Hand-over after the visit to the university drone lab.

They need a drone charging station that lines up a landed drone with a charging plug by itself, so that indoor flights can run without anyone plugging in cables. We expect to build 5 a year.

**The drone (given)**
- Quadcopter of 87 g; a loaded one on the same feet weighs 472 g.
- Feet on a 78 x 94 mm rectangle, belly 6 mm above the ground.
- It charges only through a micro-USB port, in the middle of one long side of its body, 13 mm above the ground: 5 V, up to 2 A.
- We may stick things to it, 5 g at most.

**What it must do**
- Accept a landing up to 120 mm from the middle of the landing surface, at any heading.
- Have the drone on charge within 60 s of landing, and free it again afterwards without help.
- Have no moving machine parts above the landing surface: propellers and students' hands are there.
- Carry a latching stop button on the outside that survives a palm blow of 150 N.

**Limits**
- Bench space 700 x 700 mm, and 750 mm up to a shelf.
- One person carries it: 10 kg at most.
- Supply 12 V DC, 50 W.
- Dry indoor room, 15 to 30 °C.

**Money**
They can pay about €800 a station for parts and workshop time. Nothing is set aside for tooling.

The lab maintains it with hex keys and a screwdriver, and wants to see and reach the insides. Processes and suppliers are open.

**Design reasoning**

## What the landing asks for

The drone arrives with an unknown place and heading, and its port must meet a plug. That takes two slides and one rotation. Loads are small. With PTFE pads under the feet (friction about 0.1) and about 1.8 N of magnetic pull-down:

- 87 g: (0.85 + 1.8) x 0.1 = 0.27 N of drag
- 472 g: (4.6 + 1.8) x 0.1 = 0.64 N

Precision at the deck matters more than strength.

## Moving the drone with nothing above the deck

| Choice | Taken | Alternative | Why it loses |
|---|---|---|---|
| Alignment | Magnets under the deck tow the drone to a fixed plug | Pushers, or a plug on an arm | Both move above the deck |
| Grip | Two electromagnets, 122 mm apart | One | It tows, but can't turn the drone |
| Targets on the feet | Two N52 discs, 10 x 1.5 mm | Steel discs | Estimated tow under 0.2 N, less than the loaded drone's drag |
| Slide drive | Belt, 40 mm a turn | Screw of 8 mm lead | 100 mm/s needs 750 rpm instead of 150 |
| Guides | V-wheels on the frame's own profile | Three ball rails | Precision that the camera makes unnecessary, at a price that €800 can't carry |

The feet's diagonal is √(78² + 94²) = 122 mm, which sets the magnets' spacing. The other two feet stand on plain acrylic discs, 1.5 mm thick like the targets, so that the drone doesn't rock. The add-ons weigh about 2.7 g.

## Keeping the poles close to the deck

The pull dies quickly with distance, so the poles run 0.5 mm under the 3 mm acrylic deck. With the 0.2 mm foot pads, pole and target are 3.7 mm apart. I estimate 0.9 N of tow, to be tested.

The deck sags in its middle. A 0.2 mm PTFE strip over the poles lets it rest and glide there. Strip and foot pads are glass cloth with PTFE on the sliding side only, as glue doesn't hold on plain PTFE. The gap is set with a feeler at the four corners, by sliding the rail supports in the posts.

The price is reach. The 155 mm disc that carries the magnets runs between the top rails, 360 and 375 mm apart. Limit switches stop it at ±100 mm in X and ±107.5 mm in Y, although the guides allow 350 mm. Running the disc below the rails would free more of that stroke, but put 20 mm of air in the magnetic path.

## The bridge and its two slides

Two Y rails stand outside the posts on short stubs. A beam crosses them and carries the X carriage. Moving mass is about 1.7 kg (estimate).

- **Motors:** a 236 mN·m stepper on a 20-tooth pulley holds 236 / 6.37 = 37 N and gives about 26 N running. Accelerating 1.7 kg at 1 m/s² takes 1.7 N, towing the drone at most 0.9 N; the rest is for wheel friction.
- **Belts:** 12 N a strand, so the slack side stays tight up to 24 N. Each lower strand runs in the profile's top slot.
- **Squareness:** one Y motor drives both sides through an 8 mm shaft in two 688 bearings. Half the motor's force twists it by about 0.01 mm at the belt. Two motors could lose steps separately and rack the bridge.
- **Beam:** 14 N in mid-span (carriage and deck pressure) bends it 14 x 466³ / (48 x 69,000 x 6,800) = 0.06 mm, small against the 0.5 mm gap.
- **Forks:** they hold the X idler and end 2.5 mm inside the left covers, which close that side. Forks 39 mm longer would stick out 31.5 mm through a gap there, and move along it within reach of hands.

Wheel axles are clamped in 3 mm aluminium plates, metal to metal. The printed plates above them carry belt clamps and motor.

## Turning, and getting current to the magnets

A 140 mN·m stepper drives an 80-tooth hub at 4:1: 0.56 N·m holding, 0.39 running. Turning 472 g needs 0.64 N x 61 mm = 0.04 N·m. The hub sits on a 66 mm swivel bearing. A four-way slip ring in its bore keeps the magnets' wires from winding up. The slip ring's arm floats 0.8 mm each way, so run-out doesn't load the ring.

Each 5 V, 3 W magnet has 8.3 Ω. Two in series on 12 V take at most 0.72 A, but see 6 V each. A 55 °C cut-out on each therefore opens the common circuit.

## Meeting the plug and leaving it

The magnetic plug holds with 2 N, more than the tow. So the turntable twists the drone 18° and peels it off about the tip's rim: 2 N x 4 mm = 8 N·mm. The grip has (0.9 − 0.27) x 61 = 38 N·mm to spare, or 16 at 472 g. Wiping the tilted tip off sideways then takes an estimated 0.3 N, of 0.63 N to spare, but of only 0.26 N at 472 g.

## Seeing the whole deck

The camera stands on a mast, tilted 30° from plumb. A 58° lens sees from 1° to 59°, which covers the deck at the drone's height. At that tilt a 40° lens ends at 50° and would have to stand about 75 mm higher, over the height limit. The camera closes the position loop, so the motors need no encoders.

## Making five a year

No piece may need a tool of its own.

| Pieces | Material | Process | What it asks of the shape |
|---|---|---|---|
| Posts, rails, stubs, beam | 6063-T6 V-slot, 20 x 20 | Sawn, drilled, anodised | Square cuts; joints in the slots |
| Brackets, tray | 5052-H32, 2.28 mm | Laser-cut, bent | One bend each; two on the stop bracket |
| Wheel plates, carriage plate, motor foot | 5052-H32, 3.04 mm | Laser-cut | Flat |
| Idler forks, strap | Stainless 304 | Laser-cut; forks bent | Relief beside the forks' bends |
| Cross shaft | Hardened shaft steel | Sawn, faced, flats milled | Plain rod |
| End plates, housing, disc, bearing blocks, sensor arms | PETG | Filament printing | A flat face on the bed |
| Hub | PA12 | Powder printing | Teeth under a rim, no supports |
| Mast, plug holder | PLA | Filament printing | Mast in lapped lengths |
| Deck | Acrylic | Laser-cut | Flat |
| Covers | 5 mm foam board | Cut | Rectangles with windows |

The disc is PETG because PLA softens near the magnets' 55 °C limit. The covers total 0.47 m²; in 1.5 mm aluminium they would weigh 1.9 kg and cost more.

## Wires that move

Carriage wires hang in one 440 mm sleeve between a clip on the housing and one on the tray. The board lies in front of its sweep. Board plugs are keyed by use. The stop button cuts motors and magnets but leaves the logic alive.

## Building and servicing it

1. Posts, bottom rails, stubs, outer posts, then tray and board.
2. Bridge ends onto the Y rails, rails onto the stubs, then the Y drive.
3. Carriage onto the beam, beam onto the bridge, the left lower cover, then the X idler and motor.
4. Housing, X belt, swivel, hub, turn motor and disc.
5. Stop button, top rails, mast, deck, plug, the other covers.

The deck and covers are held by tape, and most peel off. The two left covers have to slide up out of their slots. The rear stays open. Two screws free the disc, which then lifts as far as its magnets' leads allow.

## Check against the brief

| Target | Verdict |
|---|---|
| Moves 87 g and 472 g | To be tested: 0.9 N of tow against 0.27 and 0.64 N of drag. At 1 m/s² the loaded drone would need 0.64 + 0.47 = 1.11 N and be left behind, so the controller must keep it under (0.9 − 0.64) / 0.472 = 0.55 m/s² |
| Landing within 120 mm | **Missed in part**, see below |
| On charge in 60 s | To be tested: two moves of up to 2.2 s and two half turns of 2 s make about 8 s, the rest is for homing and camera corrections |
| Frees itself | To be tested at 87 g; **missed** by estimate at 472 g, with 0.26 N for a wipe of 0.3 N. The stronger targets below would leave at least 1.17 − 0.69 = 0.48 N |
| Port height 13 mm | Met: a target or plain disc and a pad lift each foot alike, and the plug's axis is 13 + 1.5 + 0.2 = 14.7 mm above the deck. Without the plain discs the drone would rock, and its port would stand 1.4 to 2 mm above a plug at 13 mm |
| 5 V, 2 A at the port | To be tested: the converter gives it, less the drop in shunt and lead |
| Add-ons 5 g | Met: about 2.7 g; the wider targets may add 2.3 g at most |
| Nothing moving above the deck | Met: highest moving face at 299.7 mm, deck underside at 300 |
| Stop button, 150 N | To be tested; estimated to give 1.2 mm inward, 3 mm sideways |
| 700 x 700 x 750 mm | Met: about 612 x 625 x 680, with button and leads |
| 10 kg | Met: budget 6.5 kg; the parts add up to nearer 7.2 kg with the drone |
| 12 V, 50 W | To be tested: 36 W motors and magnets + 11 W charging + 2 W logic = 49 W, no margin |
| Dry room, 15 to 30 °C | To be tested: from 30 °C the magnets have 25 K before they cut out |
| Hex keys and a screwdriver | **Missed in part**: the screws take hex keys, but nuts and eccentric spacers need spanners. A set of 5.5, 8, 10, 13 and 19 mm would have to go with each station; the lab has yet to say if that will do |
| Insides in view and reach | Met: open rear, clear deck |
| €800 | Not costed; served by profile guides, foam covers, prints and no tooling. Parts and workshop hours must be priced before release |

**Landing.** Both magnets grip up to 100 mm from the deck's middle in X, and 117 mm forward but only 98 mm back in Y, as the deck sits 9.5 mm behind the frame's middle. Beyond that one magnet first draws the drone in with about 0.45 N. That beats the 87 g drone's 0.18 N, but not the loaded one's (4.6 + 0.9) x 0.1 = 0.55 N. Wider targets must pull more than 0.46 / (0.45 − 0.09) = 1.3 times as hard; their size has to be tested, within the 5 g of add-ons, and so has letting go: they cling harder to the magnets' steel, and reversed current must still free them for take-off. The plug also stands on the deck: a drone whose centre lands within about 65 mm of its tip can set a foot on it. Clear of all landings, the tip would be 120 + 65 = 185 mm from the middle, and two of the docked drone's feet off the deck. Will the lab keep landings away from the plug, or pay for a larger deck and frame?

**Other weak spots.** The pole gap depends on careful setting. Dockings in quick succession can open the magnets' cut-outs: each warms them by an estimated 14 K, so two in a row from 30 °C would reach 30 + 2 x 14 = 58 °C. Before release we have to measure how long they take to cool, and ask the lab how soon one flight follows another. Much of the guides' stroke is unused.

## Too weak a pull, and a plug in the way

The model that follows has neither the wider targets nor a plug clear of all landings. Both hold up its release: the targets wait for their tests, the plug for the lab's answer.

design.py (build123d, millimetres) builds the pieces and their assembly, and ends with product, the parts list, where each made piece names the folder of its shop programs. Its other words: bodies: what moves as one, the first standing still; joins: how the copies of a body hold; joints: a tree, each at 0 in the pose drawn; couples: gears, screws, belts and cables; cables: drawn only; order: each copy with the way it comes from, and how far; show: about six seconds of the product at work; carries: the load of its use; yearly: how many are made in a year; spec: the ratings, loads, sizes and flows of such a product; drives: what moves each axis; tools: tool points with their payload. Part 1 of 3:

FILE: design.py
"""Drone charging station: under the landing deck an XY plotter and a turntable carry two electromagnets
which slide and turn the landed drone onto a magnetic charging plug."""

import math
from functools import cache

from build123d import *


RIGHT, LEFT, BACK, FRONT, UP, DOWN = (Vector(v) for v in ((1, 0, 0), (-1, 0, 0), (0, 1, 0), (0, -1, 0), (0, 0, 1), (0, 0, -1)))
SIDES = (1, -1)
ON_BASE = (Align.CENTER, Align.CENTER, Align.MIN)
HANGING = (Align.CENTER, Align.CENTER, Align.MAX)

# ---- Standard sizes
m3_clear, m5_clear, m3_core, m5_core = 3.4, 5.5, 2.5, 4.2
insert_d, insert_l, insert_hole_l = 4, 4, 5.5  # M3 heat-set insert
sheet, bend_r = 2.28, 2.5  # all bent pieces
plate_t = 3.04  # all plates that carry wheels or a motor
m3_washer_t, motor_bush_d = 0.5, 5
lead_in = 0.4
edge_break = 0.3  # milled on the tray and the outer posts, which are too long for the tumbler
# 20 x 20 V-slot profile, slot 6
profile, profile_r = 20, 1.5
slot_mouth, slot_w, slot_lip, slot_inside, slot_wall, slot_depth = 9.2, 6.2, 1.8, 11, 3.45, 6.25
core_thread_l = 11
half = profile / 2
# NEMA 17 steppers
motor_w, motor_holes, motor_pilot, shaft_d, shaft_l, shaft_flat, motor_cap_l = 42, 31, 22, 5, 24, 0.5, 8
slide_motor_l, turn_motor_l = 38, 28
socket_out, socket_up, plug_grip = 6, 4.5, 0.02
# GT2 belts, 6 wide, at 12 N a strand on the slides and 4 N on the turntable; only their back is drawn
belt_pitch, belt_w, belt_t, belt_groove, tooth_room = 2, 6, 0.65, 7, 0.85
pulley_teeth, hub_teeth, pulley_d, hub_pulley_d, tooth_r = 20, 80, 12.22, 50.42, 0.6
pulley_flange_d, pulley_hub_end, pulley_screw_at, pulley_out = 16, 11.5, 7.5, 20
idler_w, idler_flange_d = 8, 18
# V-wheels
wheel_d, wheel_w, wheel_core_d, wheel_off, spacer_l = 23.9, 11, 8.5, 20, 6
eccentric, eccentric_hole, axle_hole = 0.75, 7.2, 5.1
mini_d, mini_w, mini_core_d, mini_off = 15.2, 9, 6.5, 15.9  # the mini wheel that fits between the left rail and its cover
# 688 ball bearing
bearing_d, bearing_w, bearing_grip, shim_t = 16, 5, 0.06, 1
# Cable ties of 2.5 round a bundle of wires and a bar
bundle_d, bar_t, wire_tie_w, tie_room = 5, 2, 2.5, 1.4
# Hall switches and their magnets
hall_d, hall_l, hall_hole, tell_d, tell_h = 4, 12, 4.1, 3, 2
# Capsule slip ring
ring_d, ring_l, ring_shaft_d, ring_shaft_l = 12.5, 20, 5, 7.5
# Bimetal cut-outs
cutout_l, cutout_w, cutout_t = 13.5, 5.4, 2.4

# ---- Frame
frame_w, frame_d, frame_h = 400, 415, 300
post_x, post_y = frame_w / 2 - half, frame_d / 2 - half
cross_rail_l, side_rail_l = frame_w - 2 * profile, frame_d - 2 * profile
stub_l, stub_z, low_stub_z = 50, 140, 60  # the lower stubs, with their key holes above the corner connectors
outer_post_x, outer_post_h = frame_w / 2 + stub_l + half, 350
connector_l, connector_screw_at = 25, 16
strap_w, strap_holes, strap_end = 14, 28, 7
deck_w, deck_t, deck_lap = 400, 3, 3  # the lap carries the front edge
deck_y, deck_z = deck_w / 2 - side_rail_l / 2 - deck_lap, frame_h + deck_t
deck_hole_d, deck_hole_x, deck_hole_in = 4, (105, 124), 10
tape_w, tape_l, tape_t, tape_in = 24, 80, 0.2, 2

# ---- Covers of foam board
panel_t = 5
left_lower_h = left_upper_z = 174  # no gap, as the bridge's end runs behind them
front_y, front_right_x = -262, 187
front_lower_h, front_upper_z = 155, 186
front_upper_h = frame_h - front_upper_z
front_left_x = -outer_post_x - panel_t / 2
left_panel_l = side_rail_l + 2 * slot_depth
left_return_l = -frame_d / 2 + slot_depth - front_y - panel_t
right_return_l = -frame_d / 2 - front_y - panel_t
box_x, box_h = 320, 308
belt_window = (210, 250, 128, 187)  # x from, x to, z from, z to
motor_window = (308, 124, 230)  # x to, z from, z to

# ---- Axes as drawn
travel, pose_x, pose_y, pose_turn = 350, 100, -100, 45

# ---- Y axis
y_rail_x, y_rail_l, y_rail_z, rail_washer_t = 233, 410, stub_z + profile, 5
end_plate_under, end_plate_top = y_rail_z + wheel_w / 2 + spacer_l, 180
end_plate_t = end_plate_top - end_plate_under  # a wheel plate and the printed plate on it
printed_t = bar_h = end_plate_t - plate_t
y_belt_z = end_plate_top - belt_t - pulley_d / 2
cross_shaft_y, y_motor_y = -222, 236
cross_shaft_d, cross_shaft_l, cross_flat_l = 8, 475, 15
y_motor_x = y_rail_x - pulley_out
y_bracket_screws, y_bracket_end, y_bracket_rim, tension = (226, 241), 249, 23, 3
idler_web_x = y_rail_x - idler_w / 2 - spacer_l - sheet
idler_bracket_screws, idler_bracket_end, idler_bracket_rim = (234, 245), 253, 10
block_t, block_r, block_foot_t, block_screws, block_end, block_relief_d = 8, 12, 7, (228, 241), 248, 13
block_face_x = y_rail_x - pulley_hub_end - shim_t
y_sensor_x, sensor_arm_t, sensor_arm_w, sensor_lip, sensor_gap = 276, 7, 14, 2.5, 2

# ---- Bridge; the end plates' x from the Y rail outward, the other x from the frame's middle, y from the beam
beam_z, beam_left, beam_right = end_plate_top + half, -231, 246
plate_in, plate_front, plate_tongue, plate_shoulder = -30, -31, -48, 31
motor_plate_out, motor_plate_back, plate_tie_y = 65, 70, 20
motor_plate_notch = 8  # lets the plate pass the Y motor at full travel
idler_plate_out, idler_plate_back, idler_plate_notch = 16, 49, -11
beam_screws = (-20, -41)
wheel_plate_out, mini_ear, nut_room_d = 52, 7, 13
plate_screws = {1: [(30, 27), (30, 51)], -1: [(-30.5, 5), (-30.5, -5)]}
cheek_l, cheek_t, cheek_h, beam_play = 10, 3, 2, 0.2
clamp_holes, clamp_l, clamp_w = 14, 22, 20  # five teeth of each belt end
clamp_y = {1: -20.5, -1: 38}
x_motor_x, motor_wall_t, motor_wall_w, motor_wall_h = 265, 6, 48, 44
cradle_l, cradle_play, cradle_low = 8, 0.2, 13
x_idler_x = -243
fork_root, fork_tip, fork_top, fork_low, fork_r = -216, -255, 208, 182, 3  # the tip stays inside the left covers
fork_screw_x = -224
fork_foot, fork_foot_w, foot_screw_x, foot_screw_y = (-249, -234), 27, -243, 22

# ---- Carriage
carriage_w, carriage_r = 65, 3
carriage_z = beam_z + wheel_w / 2 + spacer_l
housing_z = carriage_z + plate_t
housing_w, housing_h, housing_floor, housing_r, window_w, window_r = 78, 44.5, 4.5, 3, 35, 5
head_pocket_d, head_pocket_h = 11, 3.2
x_belt_z = housing_z + housing_floor - belt_t - pulley_d / 2
shelf_w, turn_motor_up = 46, 20.5
shelf_h = turn_motor_up - plate_t
turn_motor_y = -67.3  # for a belt of 240
stud_d, stud_l = 5, 35  # clamps the turn motor's foot
slacken, tighten, head_slot_w = 5, 1.5, 6  # the turn motor slides in far enough for the belt to pass its pulley's flange
x_sensor_x, x_sensor_y, x_sensor_gap = 27, 7.4, 0.8
x_sensors = {s: (x_sensor_x, s * x_sensor_y) for s in SIDES}
index_at, index_boss, index_proud = (16, -35.5), 7, 4
housing_tie = (-window_w / 2, 30, 36)
housing_clip = (housing_w / 2, 32, 21)
ring_arm_l, ring_arm_w, ring_arm_t, ring_arm_turn, ring_play = 68, 10, 4, 45, 0.2
arm_float, arm_drop = 0.8, 0.4  # the ring arm's room each way and under the swivel, so that it follows the slip ring and puts no side load on it

# ---- Turntable
swivel_w, swivel_h, swivel_t, swivel_r, swivel_holes, swivel_bore = 66, 9, 1, 6, 55, 30
ball_d, ball_circle, balls = 5, 58, 28
swivel_z = housing_z + housing_h
hub_z = swivel_z + swivel_h
flange_d, flange_t, skirt_h, skirt_notch = 90, 2.5, 3, 20
drum_d, drum_h, drum_belt_z, drum_bore = 55, 30, 16, 8
lug_x, lug_l, lug_t, lug_stem, lug_step, lug_play, lug_turn = 14, 16, 4, 4, 5, 0.3, -45
disc_screw_r, disc_boss_d, disc_head_d, disc_head_h = 19, 9, 6.4, 2.2  # two screws draw the disc down onto the lugs' shoulders
ring_in = 14  # depth of the slip ring's seat
disc_d, disc_t, disc_z = 155, 5, hub_z + drum_h + lug_step
magnet_d, magnet_h, magnet_span, cup_wall = 20, 15, 122, 2
lead_way_w, cutout_y = 4, 6.5
shrink_at, shrink_l, shrink_d, shrink_bore = (-23, 0, 6), 15, 3.4, 2.8  # the sleeve on each magnet's leads, from the pot's base
# The deck sags in its middle and lies on the glide film over the poles: with 2 N under the drone, 4 N under 472 g and 6.5 N at the most,
# and then still clears the rest of the disc by 0.7. The gap is set with a feeler at the four corners, by sliding the stubs in the posts
pole_gap, film_t, film_l, film_ramp = 0.5, 0.2, 152, 3
magnet_z = frame_h - pole_gap - magnet_h
turn_belt_z = hub_z + drum_belt_z
# Where the disc would meet the top rails. Each limit switch is centred there, trips a little before it and stays on up to the rail
limit_x, limit_y, trip = (cross_rail_l - disc_d) / 2, (side_rail_l - disc_d) / 2, 2.5

# ---- Mast and camera
mast_w, mast_t, mast_y, mast_top = 50, 15, 310, deck_z + 320
mast_flange_t, mast_arm_z, mast_foot_screws = 9, 266, 14
lap_l, lap_z, lap_screw_x = 24, (388, 523), 7
tenon_w, tenon_t, tenon_h = 24, 7, 14
cap_y, cap_h, cap_screw_x, cap_screw_up, cap_insert_x, cap_insert_y = 292, 18, 4, 8, 17, 316
cap_top, cap_seat = mast_top + cap_h, -11
camera_tilt, camera_w, camera_l, camera_t, camera_holes, camera_hole_in = 30, 42, 38, 1.6, 28, 4
camera_bend_y, camera_tongue, camera_hole_at = 305, 15, 10.5
tie_z, tie_w, tie_t = (303, 458, 553), 3.5, 1
lead_d, camera_lead_x = 3.5, -12

# ---- Plug holder
plug_x, plug_tip_y, port_h = 10, -120, 13
plug_d, plug_l, plug_tail_d, plug_tail_l = 9, 30, 6, 10
holder_w, holder_d, holder_low, holder_arm_w, holder_arm_h = 32, 20, 282, 15, 12
holder_screw_x, holder_wall, channel_w = 9.5, 7, 4.5

# ---- Control tray and board
tray_x, tray_w, tray_wall_h, tray_r, tray_screws = 10, 160, 56, 4, 68
tray_back = frame_d / 2 + 5
panel_z, jack_x, jack_d = 50, -32, 8
board_w, board_d, board_t, standoff_d, standoff_h = 130, 90, 1.6, 4.2, 8
board_y = -125  # in front of all that the carriage's sleeve sweeps
board_holes = [(x, s * 40) for x in (-60, 0, 60) for s in SIDES]
board_z = profile + standoff_h
sleeve_d, clip_reach, clip_t = 9, 10, 1.2
clip_places = {"sleeve": (35, 0, 180), "supply": (-60, 60, 180), "camera": (-40, 20, 180), "charge": (0, -178, 90)}  # x, y, turn
post_clip_z = (215, 100)
board_sockets = {"supply": (-45, 37), "stop": (-17, 37), "camera": (16, 38), "y limits": (40, 38), "charge": (-49, -38), "turn home": (-38.5, -38),
                 "x limits": (-26, -38), "magnets": (-12, -38), "turn motor": (13, -38), "x motor": (30, -38), "y motor": (47, -38)}

# ---- Stop button, at the top front corner of the right side
stop_x, stop_y, stop_z, stop_d, stop_window_d = box_x - panel_t - 0.5, -162, 255, 16, 32
stop_bracket_h, stop_screws_z, stop_heel = 34, (228, 246), 9
stop_fold_z, stop_flange_w, stop_relief, stop_relief_r = 218, 13, 6, 5  # a flange along the bracket's lower edge takes a blow on the button

# ---- Drone, which the station works on
drone_x, drone_y, drone_heading = -28, 76, 208
rotor_x, rotor_y, drone_body, drone_belly = 39, 47, (68, 41, 25), 6
target_d, target_t, tag_l, tag_w, tag_t = 10, 1.5, 20, 24, 0.3
glide_d, glide_t = 5, 0.2
foot_lift = target_t + glide_t  # each foot stands on a target or a plain disc, and on a pad
plug_z = deck_z + foot_lift + port_h
adapter_l, usb_w, usb_h, usb_l = 4, 6.9, 1.8, 5  # micro-USB


def at(point, z=UP, x=None):
    """A place with its own z, and x if that matters."""
    return Plane(origin=point, z_dir=z, x_dir=x).location


def square(pitch):
    return [(a * pitch / 2, b * pitch / 2) for a in SIDES for b in SIDES]


def block(x0, x1, y0, y1, z0, z1, mode=Mode.ADD):
    with Locations(((x0 + x1) / 2, (y0 + y1) / 2, (z0 + z1) / 2)):
        Box(abs(x1 - x0), abs(y1 - y0), abs(z1 - z0), mode=mode)


def bore(d, depth, places, way=DOWN):
    """Flat-bottomed holes from each place along way."""
    with Locations(*[at(p, way) for p in places]):
        Cylinder(d / 2, depth, align=ON_BASE, mode=Mode.SUBTRACT)


def outline(corners, plane=Plane.XY):
    """A sketch through corners (u, v) or (u, v, radius)."""
    with BuildSketch(plane) as sketch:
        turn = sum(a[0] * b[1] - a[1] * b[0] for a, b in zip(corners, [*corners[1:], corners[0]]))
        Polygon(*[c[:2] for c in (corners if turn > 0 else corners[::-1])], align=None)
        for u, v, r in (c for c in corners if len(c) > 2):
            fillet(sketch.vertices().sort_by_distance((u, v, 0))[0], r)
    return sketch.sketch


def turned(corners):
    """A solid about z through corners (radius, z)."""
    with BuildPart() as part:
        revolve(outline(corners, Plane.XZ), Axis.Z)
    return part.part


# ---- Profiles

def profile_corners():
    face = [(half, -slot_mouth / 2), (half - (slot_mouth - slot_w) / 2, -slot_w / 2), (half - slot_lip, -slot_w / 2), (half - slot_lip, -slot_inside / 2),
            (half - slot_wall, -slot_inside / 2), (half - slot_depth, -slot_inside / 2 + slot_depth - slot_wall)]
    face += [(u, -v) for u, v in face[::-1]] + [(half, half, profile_r)]
    corners = []
    for _ in range(4):
        corners += face
        face = [(-c[1], c[0], *c[2:]) for c in face]
    return corners


@cache
def profile_bar(length):
    with BuildPart() as part:
        extrude(outline(profile_corners()), length)
        bore(m5_core, length, [(0, 0, length)])
    return part.part


def cross_drilled(length):
    """A post with key holes to the screws that hold the stubs."""
    with BuildPart() as part:
        add(profile_bar(length))
        bore(m5_clear, profile, [(half, 0, z) for z in (low_stub_z, stub_z)], LEFT)
    return part.part


def make_post():
    return cross_drilled(frame_h)


def make_outer_post():
    return cross_drilled(outer_post_h)


def make_cross_rail():
    return profile_bar(cross_rail_l)


def make_side_rail():
    return profile_bar(side_rail_l)


def make_y_rail():
    return profile_bar(y_rail_l)


def make_stub():
    with BuildPart() as part:
        add(profile_bar(stub_l))
        bore(5, core_thread_l, [(0, 0, 0)], UP)
        bore(5, core_thread_l, [(0, 0, stub_l)])
        bore(m5_clear, profile, [(half, 0, y_rail_x - frame_w / 2)], LEFT)
    return part.part


beam_magnets = [(half, -y, s * limit_x + x - beam_left) for s, (x, y) in x_sensors.items()]


def make_beam():
    with BuildPart() as part:
        add(profile_bar(beam_right - beam_left))
        bore(tell_d + 0.1, tell_h, beam_magnets, LEFT)  # a magnet for each limit switch
    return part.part


# ---- Deck and covers

def make_deck():
    with BuildPart() as part:
        with BuildSketch():
            RectangleRounded(deck_w, deck_w, 1)
            with Locations(*[(s * x, deck_hole_in - deck_w / 2) for s in SIDES for x in deck_hole_x]):
                Circle(deck_hole_d / 2, mode=Mode.SUBTRACT)
        extrude(amount=deck_t)
    return part.part


def panel(length, height, window=None):
    with BuildPart() as part:
        with BuildSketch():
            Rectangle(length, height, align=Align.MIN)
            if window:
                with Locations((window[0], window[2])):
                    Rectangle(window[1] - window[0], window[3] - window[2], align=Align.MIN, mode=Mode.SUBTRACT)
        extrude(amount=panel_t)
    return part.part


def make_left_lower_panel():
    return panel(left_panel_l, left_lower_h)


def make_left_upper_panel():
    return panel(left_panel_l, outer_post_h - left_upper_z)


def make_front_lower_panel():
    return panel(front_right_x - front_left_x, front_lower_h)


def make_front_upper_panel():
    return panel(front_right_x - front_left_x, front_upper_h)


def make_left_lower_return():
    return panel(left_return_l, front_lower_h)


def make_left_upper_return():
    return panel(left_return_l, front_upper_h)


def make_right_lower_return():
    return panel(right_return_l, front_lower_h)


def make_right_upper_return():
    return panel(right_return_l, front_upper_h)


def make_box_front():
    return panel(box_x - front_right_x, box_h, (belt_window[0] - front_right_x, belt_window[1] - front_right_x, *belt_window[2:]))


def make_box_side():
    with BuildPart() as part:
        add(panel(frame_d, box_h))
        bore(stop_window_d, panel_t, [(stop_y + frame_d / 2, stop_z, panel_t)])
    return part.part


def make_box_back():
    return panel(box_x - panel_t - frame_w / 2, box_h, (0, motor_window[0] - frame_w / 2, *motor_window[1:]))


# ---- Bent and flat sheet. An angle has its outer corner on the y axis, its foot along +x and its web along +z.

bend_out = bend_r + sheet


def leg(corners, holes):
    """A flat leg with holes (u, v, d) and slots (u, v, d, length along u)."""
    shape = outline(corners)
    with BuildSketch() as sketch:
        add(shape)
        for u, v, d, *length in holes:
            with Locations((u, v)):
                if length:
                    SlotCenterToCenter(length[0], d, mode=Mode.SUBTRACT)
                else:
                    Circle(d / 2, mode=Mode.SUBTRACT)
    return sketch.sketch


def bent(foot, web, span, angle=90):
    """Both legs are drawn from the bend's tangent line outward (u), along the bend (v)."""
    foot_plane = Plane((bend_out, 0, 0))
    lean = math.radians(angle)
    web_plane = Plane((bend_out - bend_r * math.sin(lean), 0, bend_out - bend_r * math.cos(lean)), x_dir=(-math.cos(lean), 0, math.sin(lean)), z_dir=(-math.sin(lean), 0, -math.cos(lean)))
    edge = outline([(span[0], 0), (span[1], 0), (span[1], sheet), (span[0], sheet)], Plane.YZ.offset(bend_out))
    with BuildPart() as part:
        extrude(foot_plane * foot, sheet)
        revolve(edge, Axis((bend_out, 0, bend_out), BACK), angle)
        extrude(web_plane * web, sheet)
    return part.part


def tab(length, v0, v1, r=2):
    return [(0, v0), (length, v0, r), (length, v1, r), (0, v1)]


def y_motor_bracket_legs():
    """Seen from the stub's face: v runs down from the stub's axis."""
    u, v = y_motor_y - frame_d / 2 - bend_out, stub_z - y_belt_z
    foot = leg(tab(y_bracket_end - y_motor_x - bend_out, -half, half), [(x - y_motor_x - bend_out, 0, m5_clear) for x in y_bracket_screws])
    web = leg([(0, half), (0, v - y_bracket_rim, 2), (u + y_bracket_rim, v - y_bracket_rim, 3), (u + y_bracket_rim, v + y_bracket_rim, 3), (u - half, half, 3)],
              [(u, v, motor_pilot + 0.5, tension), *[(u + a, v + b, m3_clear, tension) for a, b in square(motor_holes)]])
    return foot, web, (-half, half)


def make_y_motor_bracket():
    return bent(*y_motor_bracket_legs())


def y_idler_bracket_legs():
    u, v, rim = y_motor_y - frame_d / 2 - bend_out, y_belt_z - stub_z, idler_bracket_rim
    foot = leg(tab(idler_bracket_end - idler_web_x - bend_out, -half, half), [(x - idler_web_x - bend_out, 0, m5_clear) for x in idler_bracket_screws])
    web = leg([(0, -half), (u - half, -half, 3), (u + rim, v - rim, 3), (u + rim, v + rim, 3), (u - rim, v + rim, 3), (u - rim, profile, 3), (0, profile, 3)],
              [(u, v, m5_clear, tension)])
    return foot, web, (-half, half)


def make_y_idler_bracket():
    return bent(*y_idler_bracket_legs())


def fork_legs(side):
    """The bracket behind (1) or in front of (-1) the beam. v is the distance from the idler's axis, outward on the rear one and inward on the front one."""
    u = lambda z: z - end_plate_top - bend_out
    v = lambda x: -side * (x - x_idler_x)
    near, far = v(fork_foot[1]), v(fork_foot[0])
    foot = leg(tab(fork_foot_w - half - bend_out, *sorted((near, far))), [(foot_screw_y - half - bend_out, v(foot_screw_x), m3_clear)])
    relief = side * sheet
    web = leg([(0, near), (0, far), (1.5, far), (1.5, v(fork_tip), fork_r), (u(fork_top), v(fork_tip), fork_r),
               (u(fork_top), v(fork_root), 3), (u(fork_low), v(fork_root), 3), (u(fork_low), near - relief), (1.5, near - relief), (1.5, near)],
              [(u(beam_z), v(fork_screw_x), m5_clear)])
    with BuildSketch() as slotted:
        add(web)
        with Locations((u(x_belt_z), 0)):
            SlotCenterToCenter(tension, m5_clear, rotation=90, mode=Mode.SUBTRACT)
    return foot, slotted.sketch, tuple(sorted((near, far)))


def make_rear_fork():
    return bent(*fork_legs(1))


def make_front_fork():
    return bent(*fork_legs(-1))


def camera_bracket_legs():
    w = camera_w / 2
    foot = leg(tab(mast_y + mast_t - camera_bend_y, -w, w), [(cap_insert_y - camera_bend_y, s * cap_insert_x, m3_clear) for s in SIDES])
    web = leg(tab(camera_tongue, -w, w), [(camera_hole_at, s * camera_holes / 2, m3_clear) for s in SIDES])
    return foot, web, (-w, w), camera_tilt


def make_camera_bracket():
    return bent(*camera_bracket_legs())


def tray_legs():
    """u runs forward from the rear wall, v to the right."""
    w, u = tray_w / 2, lambda y: tray_back - bend_out - y
    foot = leg(tab(u(-frame_d / 2), -w, w, tray_r), [*[(u(t * post_y), s * tray_screws, m5_clear) for s in SIDES for t in SIDES],
                                                     *[(u(board_y + y), x, standoff_d) for x, y in board_holes],
                                                     *[(u(y), x - tray_x, m3_clear) for x, y, _ in clip_places.values()]])
    up = panel_z - profile - bend_out
    web = leg(tab(tray_wall_h - bend_out, -w, w, tray_r), [(up, jack_x - tray_x, jack_d + 0.3)])
    return foot, web, (-w, w)


def make_tray():
    return bent(*tray_legs())


def stop_bracket_legs():
    """The foot reaches from the cover to the post's rear face; v runs up from the button."""
    u, w = stop_x - post_x - bend_out, stop_bracket_h / 2
    low, button, fold = sum(stop_screws_z) / 2 - stop_z, stop_y + side_rail_l / 2 - bend_out, stop_fold_z - stop_z
    corner = fold + stop_relief
    foot = leg([(0, corner), (stop_relief, corner, stop_relief_r), (stop_relief, fold), (u + stop_heel, fold), (u + stop_heel, low + w, 2), (u - profile, low + w), (profile, w), (0, w)],
               [(u, z - stop_z, m5_clear) for z in stop_screws_z])
    web = leg(tab(button + w, corner, w, 4), [(button, 0, stop_d + 0.3)])
    return foot, web, (corner, w)


def stop_flange_leg():
    """v runs along the foot toward the cover, and is 0 on the web's outer face."""
    span = (post_x - stop_heel - stop_x, -bend_out - stop_relief)
    return leg(tab(stop_flange_w - bend_out, *span), []), span


def make_stop_bracket():
    flange, span = stop_flange_leg()
    angle, fold = bent(*stop_bracket_legs()), bent(leg(tab(bend_out, *span), []), flange, span)
    with BuildPart() as part:
        add(angle)
        with Locations(at((0, stop_fold_z - stop_z - bend_out, 0), UP, BACK)):
            add(fold)
    return part.part


def make_strap():
    with BuildPart() as part:
        extrude(leg([(-strap_end, -strap_w / 2, 3), (strap_holes + strap_end, -strap_w / 2, 3), (strap_holes + strap_end, strap_w / 2, 3), (-strap_end, strap_w / 2, 3)],
                    [(0, 0, m5_clear), (strap_holes, 0, m5_clear)]), sheet)
    return part.part


def make_belt_clamp():
    with BuildPart() as part:
        with BuildSketch():
            RectangleRounded(clamp_l, clamp_w, 2)
            with GridLocations(clamp_holes, 0, 2, 1):
                Circle(m3_clear / 2, mode=Mode.SUBTRACT)
        extrude(amount=sheet)
    return part.part


carriage_taps = [*square(swivel_holes), (0, clamp_holes / 2), (0, -clamp_holes / 2)]


def make_carriage_plate():
    with BuildPart() as part:
        with BuildSketch():
            RectangleRounded(carriage_w, carriage_w, carriage_r)
            with Locations(*[(s * wheel_off, -wheel_off) for s in SIDES]):
                Circle(axle_hole / 2, mode=Mode.SUBTRACT)
            with Locations(*[(s * wheel_off + eccentric, wheel_off) for s in SIDES]):
                Circle(eccentric_hole / 2, mode=Mode.SUBTRACT)
            with Locations(*x_sensors.values()):
                Circle(4.5 / 2, mode=Mode.SUBTRACT)
            with Locations(*carriage_taps):
                Circle(3 / 2, mode=Mode.SUBTRACT)
        extrude(amount=plate_t)
    return part.part


motor_ties = [(s * motor_holes / 2, -s * motor_holes / 2) for s in SIDES]  # the two of a motor's four screws that also hold it by its back


def make_motor_foot():
    """Stays screwed to the turn motor, and slides with it on the housing's shelf"""
    with BuildPart() as part:
        with BuildSketch():
            RectangleRounded(motor_w, motor_w, carriage_r)
            with Locations(*motor_ties):
                Circle(m3_clear / 2, mode=Mode.SUBTRACT)
            Circle(stud_d / 2, mode=Mode.SUBTRACT)
        extrude(amount=plate_t)
    return part.part


# ---- Y drive

def make_cross_shaft():
    with BuildPart() as part:
        Cylinder(cross_shaft_d / 2, cross_shaft_l, rotation=(0, 90, 0))
        chamfer(part.edges().filter_by(GeomType.CIRCLE), lead_in)
        for s in SIDES:
            block(s * cross_shaft_l / 2, s * (cross_shaft_l / 2 - cross_flat_l), -cross_shaft_d, cross_shaft_d, cross_shaft_d / 2 - shaft_flat, cross_shaft_d, Mode.SUBTRACT)
    return part.part


def bearing_block(side):
    """The origin is the mouth of the 688 bearing's seat."""
    back, low, foot_z = -frame_d / 2 - cross_shaft_y, stub_z - half - y_belt_z, stub_z - y_belt_z
    ear = outline([(back, low), (back, block_r, 3), (-block_r, block_r, block_r - 1), (-block_r, -block_r, block_r), (0, low)], Plane.YZ)
    with BuildPart() as part:
        extrude(ear, block_t, dir=LEFT * side)
        block(0, side * (block_end - block_face_x), back - block_foot_t, back, low, low + profile)
        bore(bearing_d - bearing_grip, bearing_w, [(0, 0, 0)], LEFT * side)
        bore(block_relief_d, block_t, [(0, 0, 0)], LEFT * side)
        with Locations(at((0, 0, 0), LEFT * side)):
            Cone(bearing_d / 2 + lead_in, (bearing_d - bearing_grip) / 2, lead_in, align=ON_BASE, mode=Mode.SUBTRACT)
        bore(m5_clear, block_foot_t, [(side * (x - block_face_x), back, foot_z) for x in block_screws], FRONT)
    return part.part


def make_right_bearing_block():
    return bearing_block(1)


def make_left_bearing_block():
    return bearing_block(-1)


y_sensor_top = end_plate_under - sensor_gap


def make_sensor_arm():
    """The origin is on the Y rail's underside."""
    x, top, w = y_sensor_x - y_rail_x, y_sensor_top - (y_rail_z - half), sensor_arm_w / 2
    side = -half - beam_play
    with BuildPart() as part:
        block(side - sensor_lip, side, -w, w, -sensor_arm_t, sensor_lip)  # keeps it square to the rail
        extrude(outline([(side, 0), (side, -sensor_arm_t), (x + w, -sensor_arm_t), (x + w, top), (x - w, top), (x - w, 0, 1)], Plane.XZ), w, both=True)
        bore(m5_clear, sensor_arm_t, [(0, 0, 0)])
        bore(hall_hole, top + sensor_arm_t, [(x, 0, top)])
    return part.part


# ---- Bridge ends; the origin is on the plate's top, where the beam crosses the Y rail

y_wheels = {1: [(-wheel_off, wheel_off, False), (-wheel_off, -wheel_off, False), (wheel_off, 0, True)],
            -1: [(-wheel_off, wheel_off, True), (-wheel_off, -wheel_off, True), (mini_off, 0, False)]}  # outward, along, on an eccentric spacer


def belt_bed(length, y, z, turn=0):
    """The belt's groove across a floor at height z. Under the clamp its floor has GT2 teeth, and leaves room only for the belt's back."""
    with Locations(Rot(0, 0, turn) * Pos(0, y, z - belt_t)):
        Box(belt_groove, 2 * length, belt_t, align=ON_BASE, mode=Mode.SUBTRACT)
        with GridLocations(0, belt_pitch, 1, clamp_w // belt_pitch):
            Box(belt_groove, 2 * tooth_r, tooth_room, align=HANGING, mode=Mode.SUBTRACT)
        with GridLocations(0, clamp_w + length + 1, 1, 2):
            Box(belt_groove, length, tooth_room, align=HANGING, mode=Mode.SUBTRACT)


def tie_way(x, y, z):
    """A way for a cable tie round a bar, in a face that looks along +x."""
    w, back = wire_tie_w / 2 + 0.25, x - bar_t - tie_room
    block(back, x - bar_t, y - w, y + w, z - bar_h / 2, z + bar_h / 2, Mode.SUBTRACT)
    for s in SIDES:
        block(back, x, y - w, y + w, z + s * bar_h / 2, z + s * (bar_h / 2 + tie_room), Mode.SUBTRACT)


def plate_outline(side, out, back, notch, ear=()):
    corners = [(plate_in, plate_front, 2), (out, plate_front, 2), *ear, (out, back, 2), (notch, back, 2), (notch, plate_shoulder), (plate_in, plate_shoulder, 2),
               (plate_in, half), (plate_tongue, half, 2), (plate_tongue, -half, 2), (plate_in, -half)]
    return outline([(side * c[0], *c[1:]) for c in corners])


def wheel_plate(side, shape, *more):
    """The wheels' axles are clamped in this plate, metal to metal. The origin is on its underside"""
    holes = [*[(x, y + eccentric, eccentric_hole) if adjusts else (x, y, axle_hole) for x, y, adjusts in y_wheels[side]],
             *[(x, 0, m5_clear) for x in beam_screws], *[(x, y, m3_clear) for x, y in plate_screws[side]], *more]
    with BuildPart() as part:
        extrude(shape, plate_t)
        for x, y, d in holes:
            bore(d, plate_t, [(side * x, y, plate_t)])
    return part.part


def make_right_wheel_plate():
    return wheel_plate(1, plate_outline(1, wheel_plate_out, motor_plate_back, motor_plate_notch), (y_sensor_x - y_rail_x, 0, tell_d + 0.2))


def make_left_wheel_plate():
    tip, w = mini_off + mini_ear, mini_ear + 2
    ear = [(idler_plate_out, -w), (tip, -w, 4), (tip, w, 4), (idler_plate_out, w)]
    return wheel_plate(-1, plate_outline(-1, idler_plate_out, idler_plate_back, idler_plate_notch, ear))


def end_plate(side, out, back, notch):
    shape = plate_outline(side, out, back, notch)
    with BuildPart() as part:
        extrude(shape, -printed_t)
        for s in SIDES:
            block(side * plate_in, side * (plate_in + cheek_l), s * (half + beam_play), s * (half + beam_play + cheek_t), 0, cheek_h)
        belt_bed(back - plate_front, clamp_y[side], 0)
        bore(nut_room_d, printed_t, [(side * x, y, 0) for x, y, _ in y_wheels[side]])
        bore(m5_clear, printed_t, [(side * x, 0, 0) for x in beam_screws])
        bore(insert_d, printed_t, [(s * clamp_holes / 2, clamp_y[side], 0) for s in SIDES] + [(side * x, y, 0) for x, y in plate_screws[side]])
    return part.part


def make_motor_plate():
    x, z, wall = x_motor_x - y_rail_x, x_belt_z - end_plate_top, pulley_out + slide_motor_l
    plate, top = end_plate(1, motor_plate_out, motor_plate_back, motor_plate_notch), z + motor_wall_h / 2
    with BuildPart() as part:
        add(plate)
        block(x - motor_wall_w / 2, x + motor_wall_w / 2, wall, wall + motor_wall_t, 0, top)
        for s, height in ((-1, top), (1, cradle_low)):  # cheeks round the motor's rear cap; the outer one ends under its socket
            block(x + s * (motor_w / 2 + cradle_play), x + s * motor_wall_w / 2, wall - cradle_l, wall, 0, height)
        block(x - motor_holes / 2, x + motor_holes / 2, pulley_out, wall, 0, z - motor_w / 2)
        bore(motor_bush_d + 0.2, motor_wall_t, [(x + a, wall, z - b) for a, b in motor_ties], BACK)
        tie_way(motor_plate_out, plate_tie_y, -printed_t / 2)
    return part.part


def make_idler_plate():
    plate = end_plate(-1, idler_plate_out, idler_plate_back, idler_plate_notch)
    with BuildPart() as part:
        add(plate)
        bore(insert_d, printed_t, [(foot_screw_x + y_rail_x, s * foot_screw_y, 0) for s in SIDES])
    return part.part


# ---- Turntable

def make_housing():
    w, reach = housing_w / 2, -turn_motor_y + shelf_w / 2
    window = [(-window_w / 2, housing_floor, window_r), (window_w / 2, housing_floor, window_r), (window_w / 2, housing_h), (-window_w / 2, housing_h)]
    boss_in = index_at[0] - index_boss / 2
    boss = outline([(window_w / 2, housing_h), (boss_in, housing_h), (boss_in, housing_h - index_boss), (window_w / 2, housing_h - 2 * index_boss)], Plane.XZ.offset(w))
    with BuildPart() as part:
        with BuildSketch():
            RectangleRounded(housing_w, housing_w, housing_r)
        extrude(amount=housing_h)
        extrude(outline(window, Plane.XZ), w, both=True, mode=Mode.SUBTRACT)
        extrude(outline(window, Plane.YZ), w, both=True, mode=Mode.SUBTRACT)
        extrude(outline([(-shelf_w / 2, -w), (-shelf_w / 2, -reach, 2), (shelf_w / 2, -reach, 2), (shelf_w / 2, -w)]), shelf_h)
        with BuildSketch():
            with Locations((0, turn_motor_y + (slacken - tighten) / 2)):
                SlotCenterToCenter(slacken + tighten, m5_clear, rotation=90)
                with Locations(*[(b, -a) for a, b in motor_ties]):  # the heads under the motor's foot keep it square
                    SlotCenterToCenter(slacken + tighten, head_slot_w, rotation=90)
        extrude(amount=shelf_h, mode=Mode.SUBTRACT)
        extrude(boss, -index_boss)  # index switch
        bore(hall_hole, 2 * index_boss, [(*index_at, housing_h)])
        belt_bed(w, 0, housing_floor, 90)
        bore(m3_clear, housing_h, [(*p, housing_h) for p in carriage_taps])
        bore(head_pocket_d, head_pocket_h, [(*p, 0) for p in square(2 * wheel_off)], UP)
        bore(hall_hole, housing_floor, [(*p, 0) for p in x_sensors.values()], UP)
        with Locations(Pos(0, 0, housing_h) * Rot(0, 0, ring_arm_turn)):
            Box(ring_arm_l + 2 * arm_float, ring_arm_w + 2 * arm_float, ring_arm_t + arm_drop, align=HANGING, mode=Mode.SUBTRACT)
        bore(insert_d, insert_hole_l, [housing_clip], LEFT)
        tie_way(*housing_tie)
    return part.part


def make_ring_arm():
    """Floats in two pillars under the swivel, and keeps the slip ring's shaft from turning by its flat"""
    r = ring_shaft_d / 2 + ring_play / 2
    with BuildPart() as part:
        with BuildSketch():
            RectangleRounded(ring_arm_l, ring_arm_w, 1)
            Circle(r, mode=Mode.SUBTRACT)
            with Locations((r - shaft_flat, 0)):
                Rectangle(2 * shaft_flat, 2 * r, align=(Align.MIN, Align.CENTER))
        extrude(amount=-ring_arm_t)
        with Locations(at((0, 0, 0), DOWN)):
            Cone(r + lead_in, r - shaft_flat, lead_in + shaft_flat, align=ON_BASE, mode=Mode.SUBTRACT)
    return part.part


def toothed(d, teeth):
    """The section of a GT2 pulley."""
    with BuildSketch() as sketch:
        Circle(d / 2)
        with PolarLocations(d / 2 - 0.15, teeth):
            Circle(tooth_r, mode=Mode.SUBTRACT)
    return sketch.sketch


def lugs(grow=0.0, wider=0.0):
    """Two T sections, their stems outward."""
    with BuildSketch() as sketch:
        with PolarLocations(lug_x, 2, lug_turn):
            Rectangle(lug_t + grow, lug_l + grow + wider)
            with Locations((lug_t / 2, 0)):
                Rectangle(2 * lug_stem + grow - lug_t, lug_t + grow)
    return sketch.sketch


index_magnet_at = Vector(*index_at).rotate(Axis.Z, -pose_turn)
disc_screws = [Vector(0, s * disc_screw_r).rotate(Axis.Z, lug_turn) for s in SIDES]


def make_hub():
    """The origin is on the face that lies on the swivel."""
    teeth, pegs, shoulders = toothed(hub_pulley_d, hub_teeth), lugs(), lugs(wider=4)
    with BuildPart() as part:
        with Locations((0, 0, -skirt_h)):
            Cylinder(flange_d / 2, skirt_h + flange_t, align=ON_BASE)
        Box(swivel_w + 0.6, swivel_w + 0.6, skirt_h, align=HANGING, mode=Mode.SUBTRACT)
        for turn in (45, -45):
            Box(flange_d + 1, skirt_notch, skirt_h, rotation=(0, 0, turn), align=HANGING, mode=Mode.SUBTRACT)
        Cylinder(drum_d / 2, drum_belt_z - belt_groove / 2, align=ON_BASE)
        extrude(Pos(0, 0, drum_belt_z) * teeth, belt_groove / 2, both=True)
        with Locations((0, 0, drum_h)):
            Cylinder(drum_d / 2, drum_h - drum_belt_z - belt_groove / 2, align=HANGING)
        extrude(Pos(0, 0, drum_h) * shoulders, lug_step)
        extrude(Pos(0, 0, drum_h + lug_step) * pegs, disc_t)
        chamfer(part.edges().group_by(Axis.Z)[-1], lead_in)
        with Locations(*[p + UP * drum_h for p in disc_screws]):
            Cylinder(disc_boss_d / 2, lug_step, align=ON_BASE)
        bore(insert_d, insert_hole_l + 1, [p + UP * (drum_h + lug_step) for p in disc_screws])
        bore(drum_bore, drum_h, [(0, 0, drum_h)])
        with Locations(at((0, 0, drum_h), DOWN)):
            Cone(drum_bore, drum_bore / 2, drum_bore / 2, align=ON_BASE, mode=Mode.SUBTRACT)  # flared for the wires
        bore(ring_d + ring_play, ring_in, [(0, 0, 0)], UP)
        Cone(ring_d / 2 + 2 * lead_in, ring_d / 2, 2 * lead_in, align=ON_BASE, mode=Mode.SUBTRACT)
        bore(m3_clear, flange_t, [(*p, flange_t) for p in square(swivel_holes)])
        bore(tell_d + 0.2, tell_h, [index_magnet_at + DOWN * skirt_h], UP)  # index magnet
    return part.part


def make_disc():
    seat, slots = magnet_z - disc_z, lugs(lug_play)
    cups = [(s * magnet_span / 2, 0) for s in SIDES]
    with BuildPart() as part:
        Cylinder(disc_d / 2, disc_t, align=ON_BASE)
        chamfer(part.edges().filter_by(GeomType.CIRCLE), lead_in)
        with Locations(*cups):
            Cylinder(magnet_d / 2 + cup_wall, cup_wall - seat, align=HANGING)
        bore(magnet_d + 0.4, disc_t - seat, [(*p, disc_t) for p in cups])
        bore(m3_clear, cup_wall, [(*p, seat) for p in cups])
        for s in SIDES:
            x, inner = s * magnet_span / 2, s * ((magnet_span - magnet_d) / 2 - cup_wall - 1)
            block(x, inner, -lead_way_w / 2, lead_way_w / 2, seat, disc_t, Mode.SUBTRACT)  # open to the top, so that the pot drops in with its leads
            block(x + s * (cutout_l / 2 + 0.3), inner, s * (cutout_y - cutout_w / 2 - 0.3), s * (cutout_y + cutout_w / 2 + 0.3), seat - cup_wall, seat, Mode.SUBTRACT)
        extrude(slots, disc_t, mode=Mode.SUBTRACT)
        bore(m3_clear, disc_t, [p + UP * disc_t for p in disc_screws])
        bore(disc_head_d, disc_head_h, [p + UP * disc_t for p in disc_screws])
    return part.part


# ---- Mast; the origin is on its front face, at the height of the piece's lowest lap or seat

def mast_piece(corners, screws_z):
    with BuildPart() as part:
        extrude(outline(corners, Plane.YZ), mast_w / 2, both=True)
        bore(m3_clear, mast_t, [(s * lap_screw_x, 0, z) for s in SIDES for z in screws_z], BACK)
    return part.part


def make_mast_foot():
    rail, low, lap = frame_d / 2 - mast_y, mast_arm_z - lap_z[0], lap_l / 2
    top = frame_h - lap_z[0]
    with BuildPart() as part:
        add(mast_piece([(rail, low), (mast_t, low, 3), (mast_t, -lap), (mast_t / 2, -lap), (mast_t / 2, lap), (0, lap), (0, low + mast_t, 3),
                        (rail + mast_flange_t, low + mast_t, 2), (rail + mast_flange_t, top), (rail, top)], [0]))
        bore(m5_clear, mast_flange_t, [(s * mast_foot_screws, rail, top - half) for s in SIDES], BACK)
    return part.part


def make_mast_middle():
    top, lap = lap_z[1] - lap_z[0], lap_l / 2
    return mast_piece([(mast_t / 2, -lap), (mast_t, -lap), (mast_t, top + lap), (mast_t / 2, top + lap), (mast_t / 2, top - lap), (0, top - lap), (0, lap), (mast_t / 2, lap)], [0, top])


def make_mast_top():
    top, lap = mast_top - lap_z[1], lap_l / 2
    with BuildPart() as part:
        add(mast_piece([(0, -lap), (mast_t / 2, -lap), (mast_t / 2, lap), (mast_t, lap), (mast_t, top), (0, top)], [0]))
        block(-tenon_w / 2, tenon_w / 2, 0, tenon_t, top, top + tenon_h)
        chamfer(part.edges().group_by(Axis.Z)[-1], lead_in)
        bore(m3_clear, tenon_t, [(s * cap_screw_x, 0, top + cap_screw_up) for s in SIDES], BACK)
    return part.part


def make_mast_cap():
    front = cap_y - mast_y
    with BuildPart() as part:
        extrude(outline([(front, 0), (mast_t, 0), (mast_t, cap_h), (front + 8, cap_h), (front, 4)], Plane.YZ), mast_w / 2, both=True)
        block(-tenon_w / 2 - 0.2, tenon_w / 2 + 0.2, -0.2, tenon_t + 0.2, 0, tenon_h + 0.5, Mode.SUBTRACT)
        bore(m3_clear, mast_t - front, [(s * cap_screw_x, front, cap_screw_up) for s in SIDES], BACK)
        bore(6.2, cap_seat - front, [(s * cap_screw_x, front, cap_screw_up) for s in SIDES], BACK)
        bore(insert_d, insert_hole_l, [(s * cap_insert_x, cap_insert_y - mast_y, cap_h) for s in SIDES])
    return part.part


def make_plug_holder():
    """The origin is on the plug's axis, in the face that lies on the front rail."""
    tip, top, low = plug_tip_y - plug_l + frame_d / 2, holder_arm_h / 2, holder_low - plug_z
    screw_z = frame_h - half - plug_z
    channel = outline([(tip, channel_w / 2), (3 - holder_d, channel_w / 2, 13.5), (3 - holder_d, -16), (-holder_d, -20), (-holder_d, low), (tip, low)], Plane.YZ)
    with BuildPart() as part:
        block(-holder_w / 2, holder_w / 2, -holder_d, 0, low, top)
        block(-holder_arm_w / 2, holder_arm_w / 2, 0, tip, -top, top)
        fillet(part.edges().filter_by(Axis.Z).group_by(Axis.Y)[0], 1.5)
        extrude(channel, channel_w / 2, both=True, mode=Mode.SUBTRACT)
        bore(plug_tail_d + 0.2, plug_tail_l + 1, [(0, tip, 0)], FRONT)
        block(-channel_w / 2, channel_w / 2, tip - plug_tail_l - 1, tip, 0, top, Mode.SUBTRACT)
        bore(m5_clear, holder_d, [(s * holder_screw_x, 0, screw_z) for s in SIDES], FRONT)
        bore(10, holder_d - holder_wall, [(s * holder_screw_x, -holder_d, screw_z) for s in SIDES], BACK)
    return part.part


def make_board():
    with BuildPart() as part:
        with BuildSketch():
            RectangleRounded(board_w, board_d, 3)
            with Locations(*board_holes):
                Circle(3.2 / 2, mode=Mode.SUBTRACT)
        extrude(amount=board_t)
    return part.part


def make_target():
    with BuildPart() as part:
        Cylinder(target_d / 2, target_t, align=ON_BASE)
    return part.part


def make_glide():
    with BuildPart() as part:
        Cylinder(glide_d / 2, glide_t, align=ON_BASE)
    return part.part


def make_pole_film():
    """One strip across the disc and over both poles; its ends lie low, where the deck can't peel them"""
    rise, inner, outer = magnet_z + magnet_h - disc_z - disc_t, (magnet_span - magnet_d) / 2, (magnet_span + magnet_d) / 2
    side = [(inner - film_ramp, 0), (inner, rise), (outer, rise), (outer + film_ramp, 0), (film_l / 2, 0)]
    under = [(-x, z) for x, z in side[::-1]] + side
    with BuildPart() as part:
        extrude(outline(under + [(x, z + film_t) for x, z in under[::-1]], Plane.XZ), magnet_d / 2, both=True)
    return part.part


def make_tape():
    with BuildPart() as part:
        Box(tape_w, tape_l, tape_t, align=ON_BASE)
    return part.part


def make_tag():
    with BuildPart() as part:
        Box(tag_l, tag_w, tag_t, align=ON_BASE)
    return part.part


# ---- Bought: fasteners

def shank(d, length):
    return [(d / 2, 0), (d / 2, 0.12 * d - length), (0.38 * d, -length), (0, -length)]


def keyed(body, across_flats, top, depth):
    with BuildPart() as part:
        add(body)
        with BuildSketch(Plane.XY.offset(top)):
            RegularPolygon(across_flats / 2, 6, major_radius=False)
        extrude(amount=-depth, mode=Mode.SUBTRACT)
    return part.part


@cache
def make_button_screw(d, length):
    """ISO 7380"""
    r, h = 0.95 * d, 0.55 * d
    with BuildPart() as part:
        with BuildSketch(Plane.XZ):
            with BuildLine():
                Polyline((0.4 * d, h), (0, h), *shank(d, length)[::-1], (r, 0), (r, 0.15 * h))
                ThreePointArc((r, 0.15 * h), (0.73 * d, 0.68 * h), (0.4 * d, h))
            make_face()
        revolve(axis=Axis.Z)
    return keyed(part.part, {3: 2, 5: 3}[d], h, 0.6 * h)


@cache
def make_cap_screw(length):
    """ISO 4762 M3"""
    return keyed(turned([(0, 3), (2.5, 3), (2.75, 2.7), (2.75, 0), *shank(3, length)]), 2.5, 3, 1.6)


@cache
def make_set_screw(d, length):
    """ISO 4026"""
    return keyed(turned([(0, 0), *shank(d, length)]), d / 2, 0, 0.4 * length)


@cache
def make_nut(d, across_flats, height, collar=0):
    with BuildPart() as part:
        with BuildSketch():
            RegularPolygon(across_flats / 2, 6, major_radius=False)
        extrude(amount=height)
        if collar:
            with Locations((0, 0, height)):
                Cone(across_flats / 2 - 0.25, across_flats / 2 - 0.8, collar, align=ON_BASE)
        bore(d, height + collar, [(0, 0, 0)], UP)
    return part.part


@cache
def make_ring(inside, outside, height):
    with BuildPart() as part:
        Cylinder(outside / 2, height, align=ON_BASE)
        if inside:
            bore(inside, height, [(0, 0, 0)], UP)
    return part.part


@cache
def make_insert():
    return turned([(1.5, 0), (insert_d / 2, 0), (insert_d / 2, -insert_l), (1.5, -insert_l)])


nut_top, nut_low = 0.6, 5


def nut_section(plane, neck=True):
    """What slides in the slot; v = 0 is the profile's face."""
    side = [(2.9, -nut_top), (2.9, -slot_lip)] * neck + [(4.75, -slot_lip), (4.75, -3.6), (3.3, -nut_low)]
    return outline(side + [(-u, v) for u, v in side[::-1]], plane)


@cache
def make_slot_nut():
    with BuildPart() as part:
        extrude(nut_section(Plane.YZ), 5, both=True)
        bore(5, nut_low, [(0, 0, 0)])
    return part.part


@cache
def make_connector():
    """The origin is the inside corner; the rail runs along +x, the post along +z."""
    with BuildPart() as part:
        extrude(nut_section(Plane.YZ), connector_l)
        extrude(nut_section(Plane((0, 0, -nut_low), x_dir=FRONT, z_dir=UP)), connector_l + nut_low)
        block(-nut_top, 0, -2.9, 2.9, -nut_low, -nut_top)
        bore(5, nut_low, [(connector_screw_at, 0, 0)])
        bore(5, nut_low, [(0, 0, connector_screw_at)], LEFT)
    return part.part

# ---- Bought: motion

@cache
def make_stepper(length):
    """NEMA 17. The origin is the middle of the front face; the socket is on +x.
    Only the front cap is tapped: to be held by its back, the motor takes two longer screws, and its other two keep it together."""
    w = motor_w / 2
    with BuildPart() as part:
        for z0, z1, corner in ((0, -motor_cap_l, 4), (-motor_cap_l, 9 - length, 6), (9 - length, -length, 4)):
            with BuildSketch(Plane.XY.offset(z0)) as section:
                Rectangle(motor_w, motor_w)
                chamfer(section.vertices(), corner)
            extrude(amount=z1 - z0)
        Cylinder(motor_pilot / 2, 2, align=ON_BASE)
        block(w, w + socket_out, -8, 8, 1 - length, 2 * socket_up - 1 - length)
        block(w + 1, w + socket_out, -6.8, 6.8, socket_up - 2.25 - length, socket_up + 2.25 - length, Mode.SUBTRACT)
        block(w + 1, w + socket_out, -1.2, 1.2, socket_up - length, 2 * socket_up - length, Mode.SUBTRACT)
        bore(shaft_d + 0.1, length, [(0, 0, 2)])
        bore(22.4, length - 2 * motor_cap_l, [(0, 0, -motor_cap_l)])
        bore(3, motor_cap_l, [(*p, 0) for p in square(motor_holes)])
        bore(3.2, length - motor_cap_l, [(*p, -length) for p in square(motor_holes)], UP)
    return part.part


@cache
def make_rotor(length):
    r = shaft_d / 2
    with BuildPart() as part:
        add(turned([(0, shaft_l), (r - lead_in, shaft_l), (r, shaft_l - lead_in), (r, -8.05), (11, -8.05), (11, 8.05 - length), (r, 8.05 - length), (r, 2.5 - length), (0, 2.5 - length)]))
        block(r - shaft_flat, r, -r, r, 5, shaft_l, Mode.SUBTRACT)
    return part.part


@cache
def make_motor_plug():
    """JST PHR-6, going in along -x, with its key on +z."""
    with BuildPart() as part:
        block(1 - socket_out, 2, -6.8 - plug_grip, 6.8 + plug_grip, -2.25 - plug_grip, 2.25 + plug_grip)
        block(1 - socket_out, 2, -1, 1, 2.25, 3)
    return part.part


@cache
def make_pulley(bore_d):
    """The origin is the middle of the teeth; the hub is below, its set screw on +x."""
    teeth, w = toothed(pulley_d, pulley_teeth), belt_groove / 2
    with BuildPart() as part:
        extrude(teeth, w, both=True)
        with Locations((0, 0, w)):
            Cylinder(pulley_flange_d / 2, 1, align=ON_BASE)
        with Locations((0, 0, -w)):
            Cylinder(pulley_flange_d / 2, pulley_hub_end - w, align=HANGING)
        bore(bore_d, 2 * pulley_hub_end, [(0, 0, pulley_hub_end)])
        bore(3, pulley_flange_d, [(0, 0, -pulley_screw_at)], RIGHT)
    return part.part


def mirrored(side):
    return [*side, *[(r, -z) for r, z in side[::-1]]]


@cache
def make_core(width, d=wheel_core_d):
    """The inner rings of a wheel's or idler's two bearings, with the shim between them."""
    r = d / 2
    return turned(mirrored([(2.5, width / 2), (r, width / 2), (r, 1), (r + 1, 1)]))


def races(width, d=wheel_core_d):
    r = d / 2 + 0.05
    return [(r + 1, 1.05), (r, 1.05), (r, width / 2 - 0.4)]


def v_tyre(d, width, off):
    r, side = d / 2, width / 2 - 0.4
    crown = slot_mouth / 2 - (r - (off - half)) - 0.02
    return [(r - (side - crown), side), (r, crown)]


@cache
def make_wheel():
    side = wheel_w / 2 - 0.4
    return turned(mirrored([*races(wheel_w), (7.8, side), (7.8, side - 0.3), (8.2, side - 0.3), (8.2, side), *v_tyre(wheel_d, wheel_w, wheel_off)]))


def make_mini_wheel():
    return turned(mirrored([*races(mini_w, mini_core_d), *v_tyre(mini_d, mini_w, mini_off)]))


@cache
def make_idler():
    side = idler_w / 2 - 0.1
    body = turned(mirrored([*races(idler_w)[:2], (wheel_core_d / 2 + 0.05, side), (idler_flange_d / 2, side), (idler_flange_d / 2, side - 0.6), (pulley_d / 2, side - 0.6)]))
    with BuildPart() as part:
        add(body)
        with PolarLocations(pulley_d / 2 - 0.15, pulley_teeth):
            Cylinder(tooth_r, 2 * (side - 0.6), mode=Mode.SUBTRACT)
    return part.part


@cache
def make_eccentric_spacer():
    """The origin is on the bolt's axis, in the face that lies on the plate; the spigot is below."""
    with BuildPart() as part:
        with BuildSketch():
            with Locations((eccentric, 0)):
                RegularPolygon(5, 6, major_radius=False)
        extrude(amount=spacer_l - 1)
        Cylinder(4, spacer_l, align=ON_BASE)
        with Locations((eccentric, 0, 0)):
            Cylinder(7.1 / 2, 2.5, align=HANGING)
        bore(5.1, 2 * spacer_l, [(0, 0, spacer_l)])
    return part.part


def make_belt(big_d, small_d, distance):
    """Round a wheel on the origin and one on +x."""
    lean = math.asin((big_d - small_d) / 2 / distance)
    out = Vector(math.sin(lean), math.cos(lean))
    back, far = Vector(out.X, -out.Y), Vector(distance, 0)
    with BuildPart() as part:
        with BuildSketch():
            for more, mode in ((belt_t, Mode.ADD), (0, Mode.SUBTRACT)):
                a, b = big_d / 2 + more, small_d / 2 + more
                with BuildLine():
                    ThreePointArc(out * a, (-a, 0), back * a)
                    Line(back * a, far + back * b)
                    ThreePointArc(far + back * b, (distance + b, 0), far + out * b)
                    Line(far + out * b, out * a)
                make_face(mode=mode)
        extrude(amount=belt_w / 2, both=True)
    return part.part


def swivel_plate(z):
    with BuildPart() as part:
        with BuildSketch(Plane.XY.offset(z)):
            RectangleRounded(swivel_w, swivel_w, swivel_r)
            Circle(swivel_bore / 2, mode=Mode.SUBTRACT)
            with GridLocations(swivel_holes, swivel_holes, 2, 2):
                Circle(m3_clear / 2, mode=Mode.SUBTRACT)
        extrude(amount=swivel_t)
    return part.part


def make_swivel_base():
    r, c, plate = swivel_bore / 2, ball_circle / 2, swivel_plate(0)
    with BuildPart() as part:
        add(plate)
        add(turned([(r + 2, 1), (c + 3, 1), (c + 1.5, 2.3), (r + 3, 2.3), (r + 3, 5), (r + 1.1, 5), (r + 1.1, 4), (r + 2, 4)]))
        with Locations((0, 0, swivel_h / 2)):
            with PolarLocations(c, balls):
                Sphere(ball_d / 2)
    return part.part


def make_swivel_top():
    r, c, under = swivel_bore / 2, ball_circle / 2, swivel_h - swivel_t
    plate = swivel_plate(under)
    with BuildPart() as part:
        add(plate)
        add(turned([(r, under), (r, 3), (r + 1.9, 3), (r + 1.9, 3.95), (r + 1, 3.95), (r + 1, 7.03), (c + 1.5, 7.03), (c + 3, under)]))
    return part.part


def make_electromagnet():
    r = magnet_d / 2
    return turned([(0, 6), (1.5, 6), (1.5, 0), (r, 0), (r, magnet_h), (r - 2, magnet_h), (r - 2, magnet_h - 0.4), (4, magnet_h - 0.4), (4, magnet_h), (0, magnet_h)])


# ---- Bought: electrics

def make_ring_case():
    """The origin is on the face that the shaft leaves."""
    r, shaft = ring_d / 2, ring_shaft_d / 2 + 0.05
    return turned([(shaft, 0), (r, 0), (r, ring_l - lead_in), (r - lead_in, ring_l), (0, ring_l), (0, ring_l - 2), (shaft + 1, ring_l - 2), (shaft + 1, 2), (shaft, 2)])


def make_ring_shaft():
    r = ring_shaft_d / 2
    with BuildPart() as part:
        add(turned([(0, -ring_shaft_l), (r - lead_in, -ring_shaft_l), (r, lead_in - ring_shaft_l), (r, 2.05), (r + 1, 2.05), (r + 1, ring_l - 2.05), (0, ring_l - 2.05)]))
        block(r - shaft_flat, r, -r, r, -ring_shaft_l, -1, Mode.SUBTRACT)
    return part.part


def make_cutout():
    with BuildPart() as part:
        Box(cutout_l, cutout_w, cutout_t, align=HANGING)
        fillet(part.edges().filter_by(Axis.X), 0.6)
    return part.part


def make_camera():
    """Pixy2. The origin is between its screw holes, on the lens's side of the board; the lens looks along -z."""
    x0, x1, w, lens = -camera_hole_in, camera_l - camera_hole_in, camera_w / 2, 21
    with BuildPart() as part:
        extrude(outline([(x0, -w, 2), (x1, -w, 6), (x1, w, 6), (x0, w, 2)]), camera_t)
        bore(3.2, camera_t, [(0, s * camera_holes / 2, 0) for s in SIDES], UP)
        block(lens - 8, lens + 8, -8, 8, -7, 0)
        with Locations((lens, 0, 0)):
            Cylinder(7, 17, align=HANGING)
        bore(10, 1.5, [(lens, 0, -17)], UP)
        block(6, 26, -18, -9, camera_t, 11)
        block(10, 22, -6, 6, camera_t, 3)
        block(12, 20, w - 6, w, camera_t, 5)
    return part.part
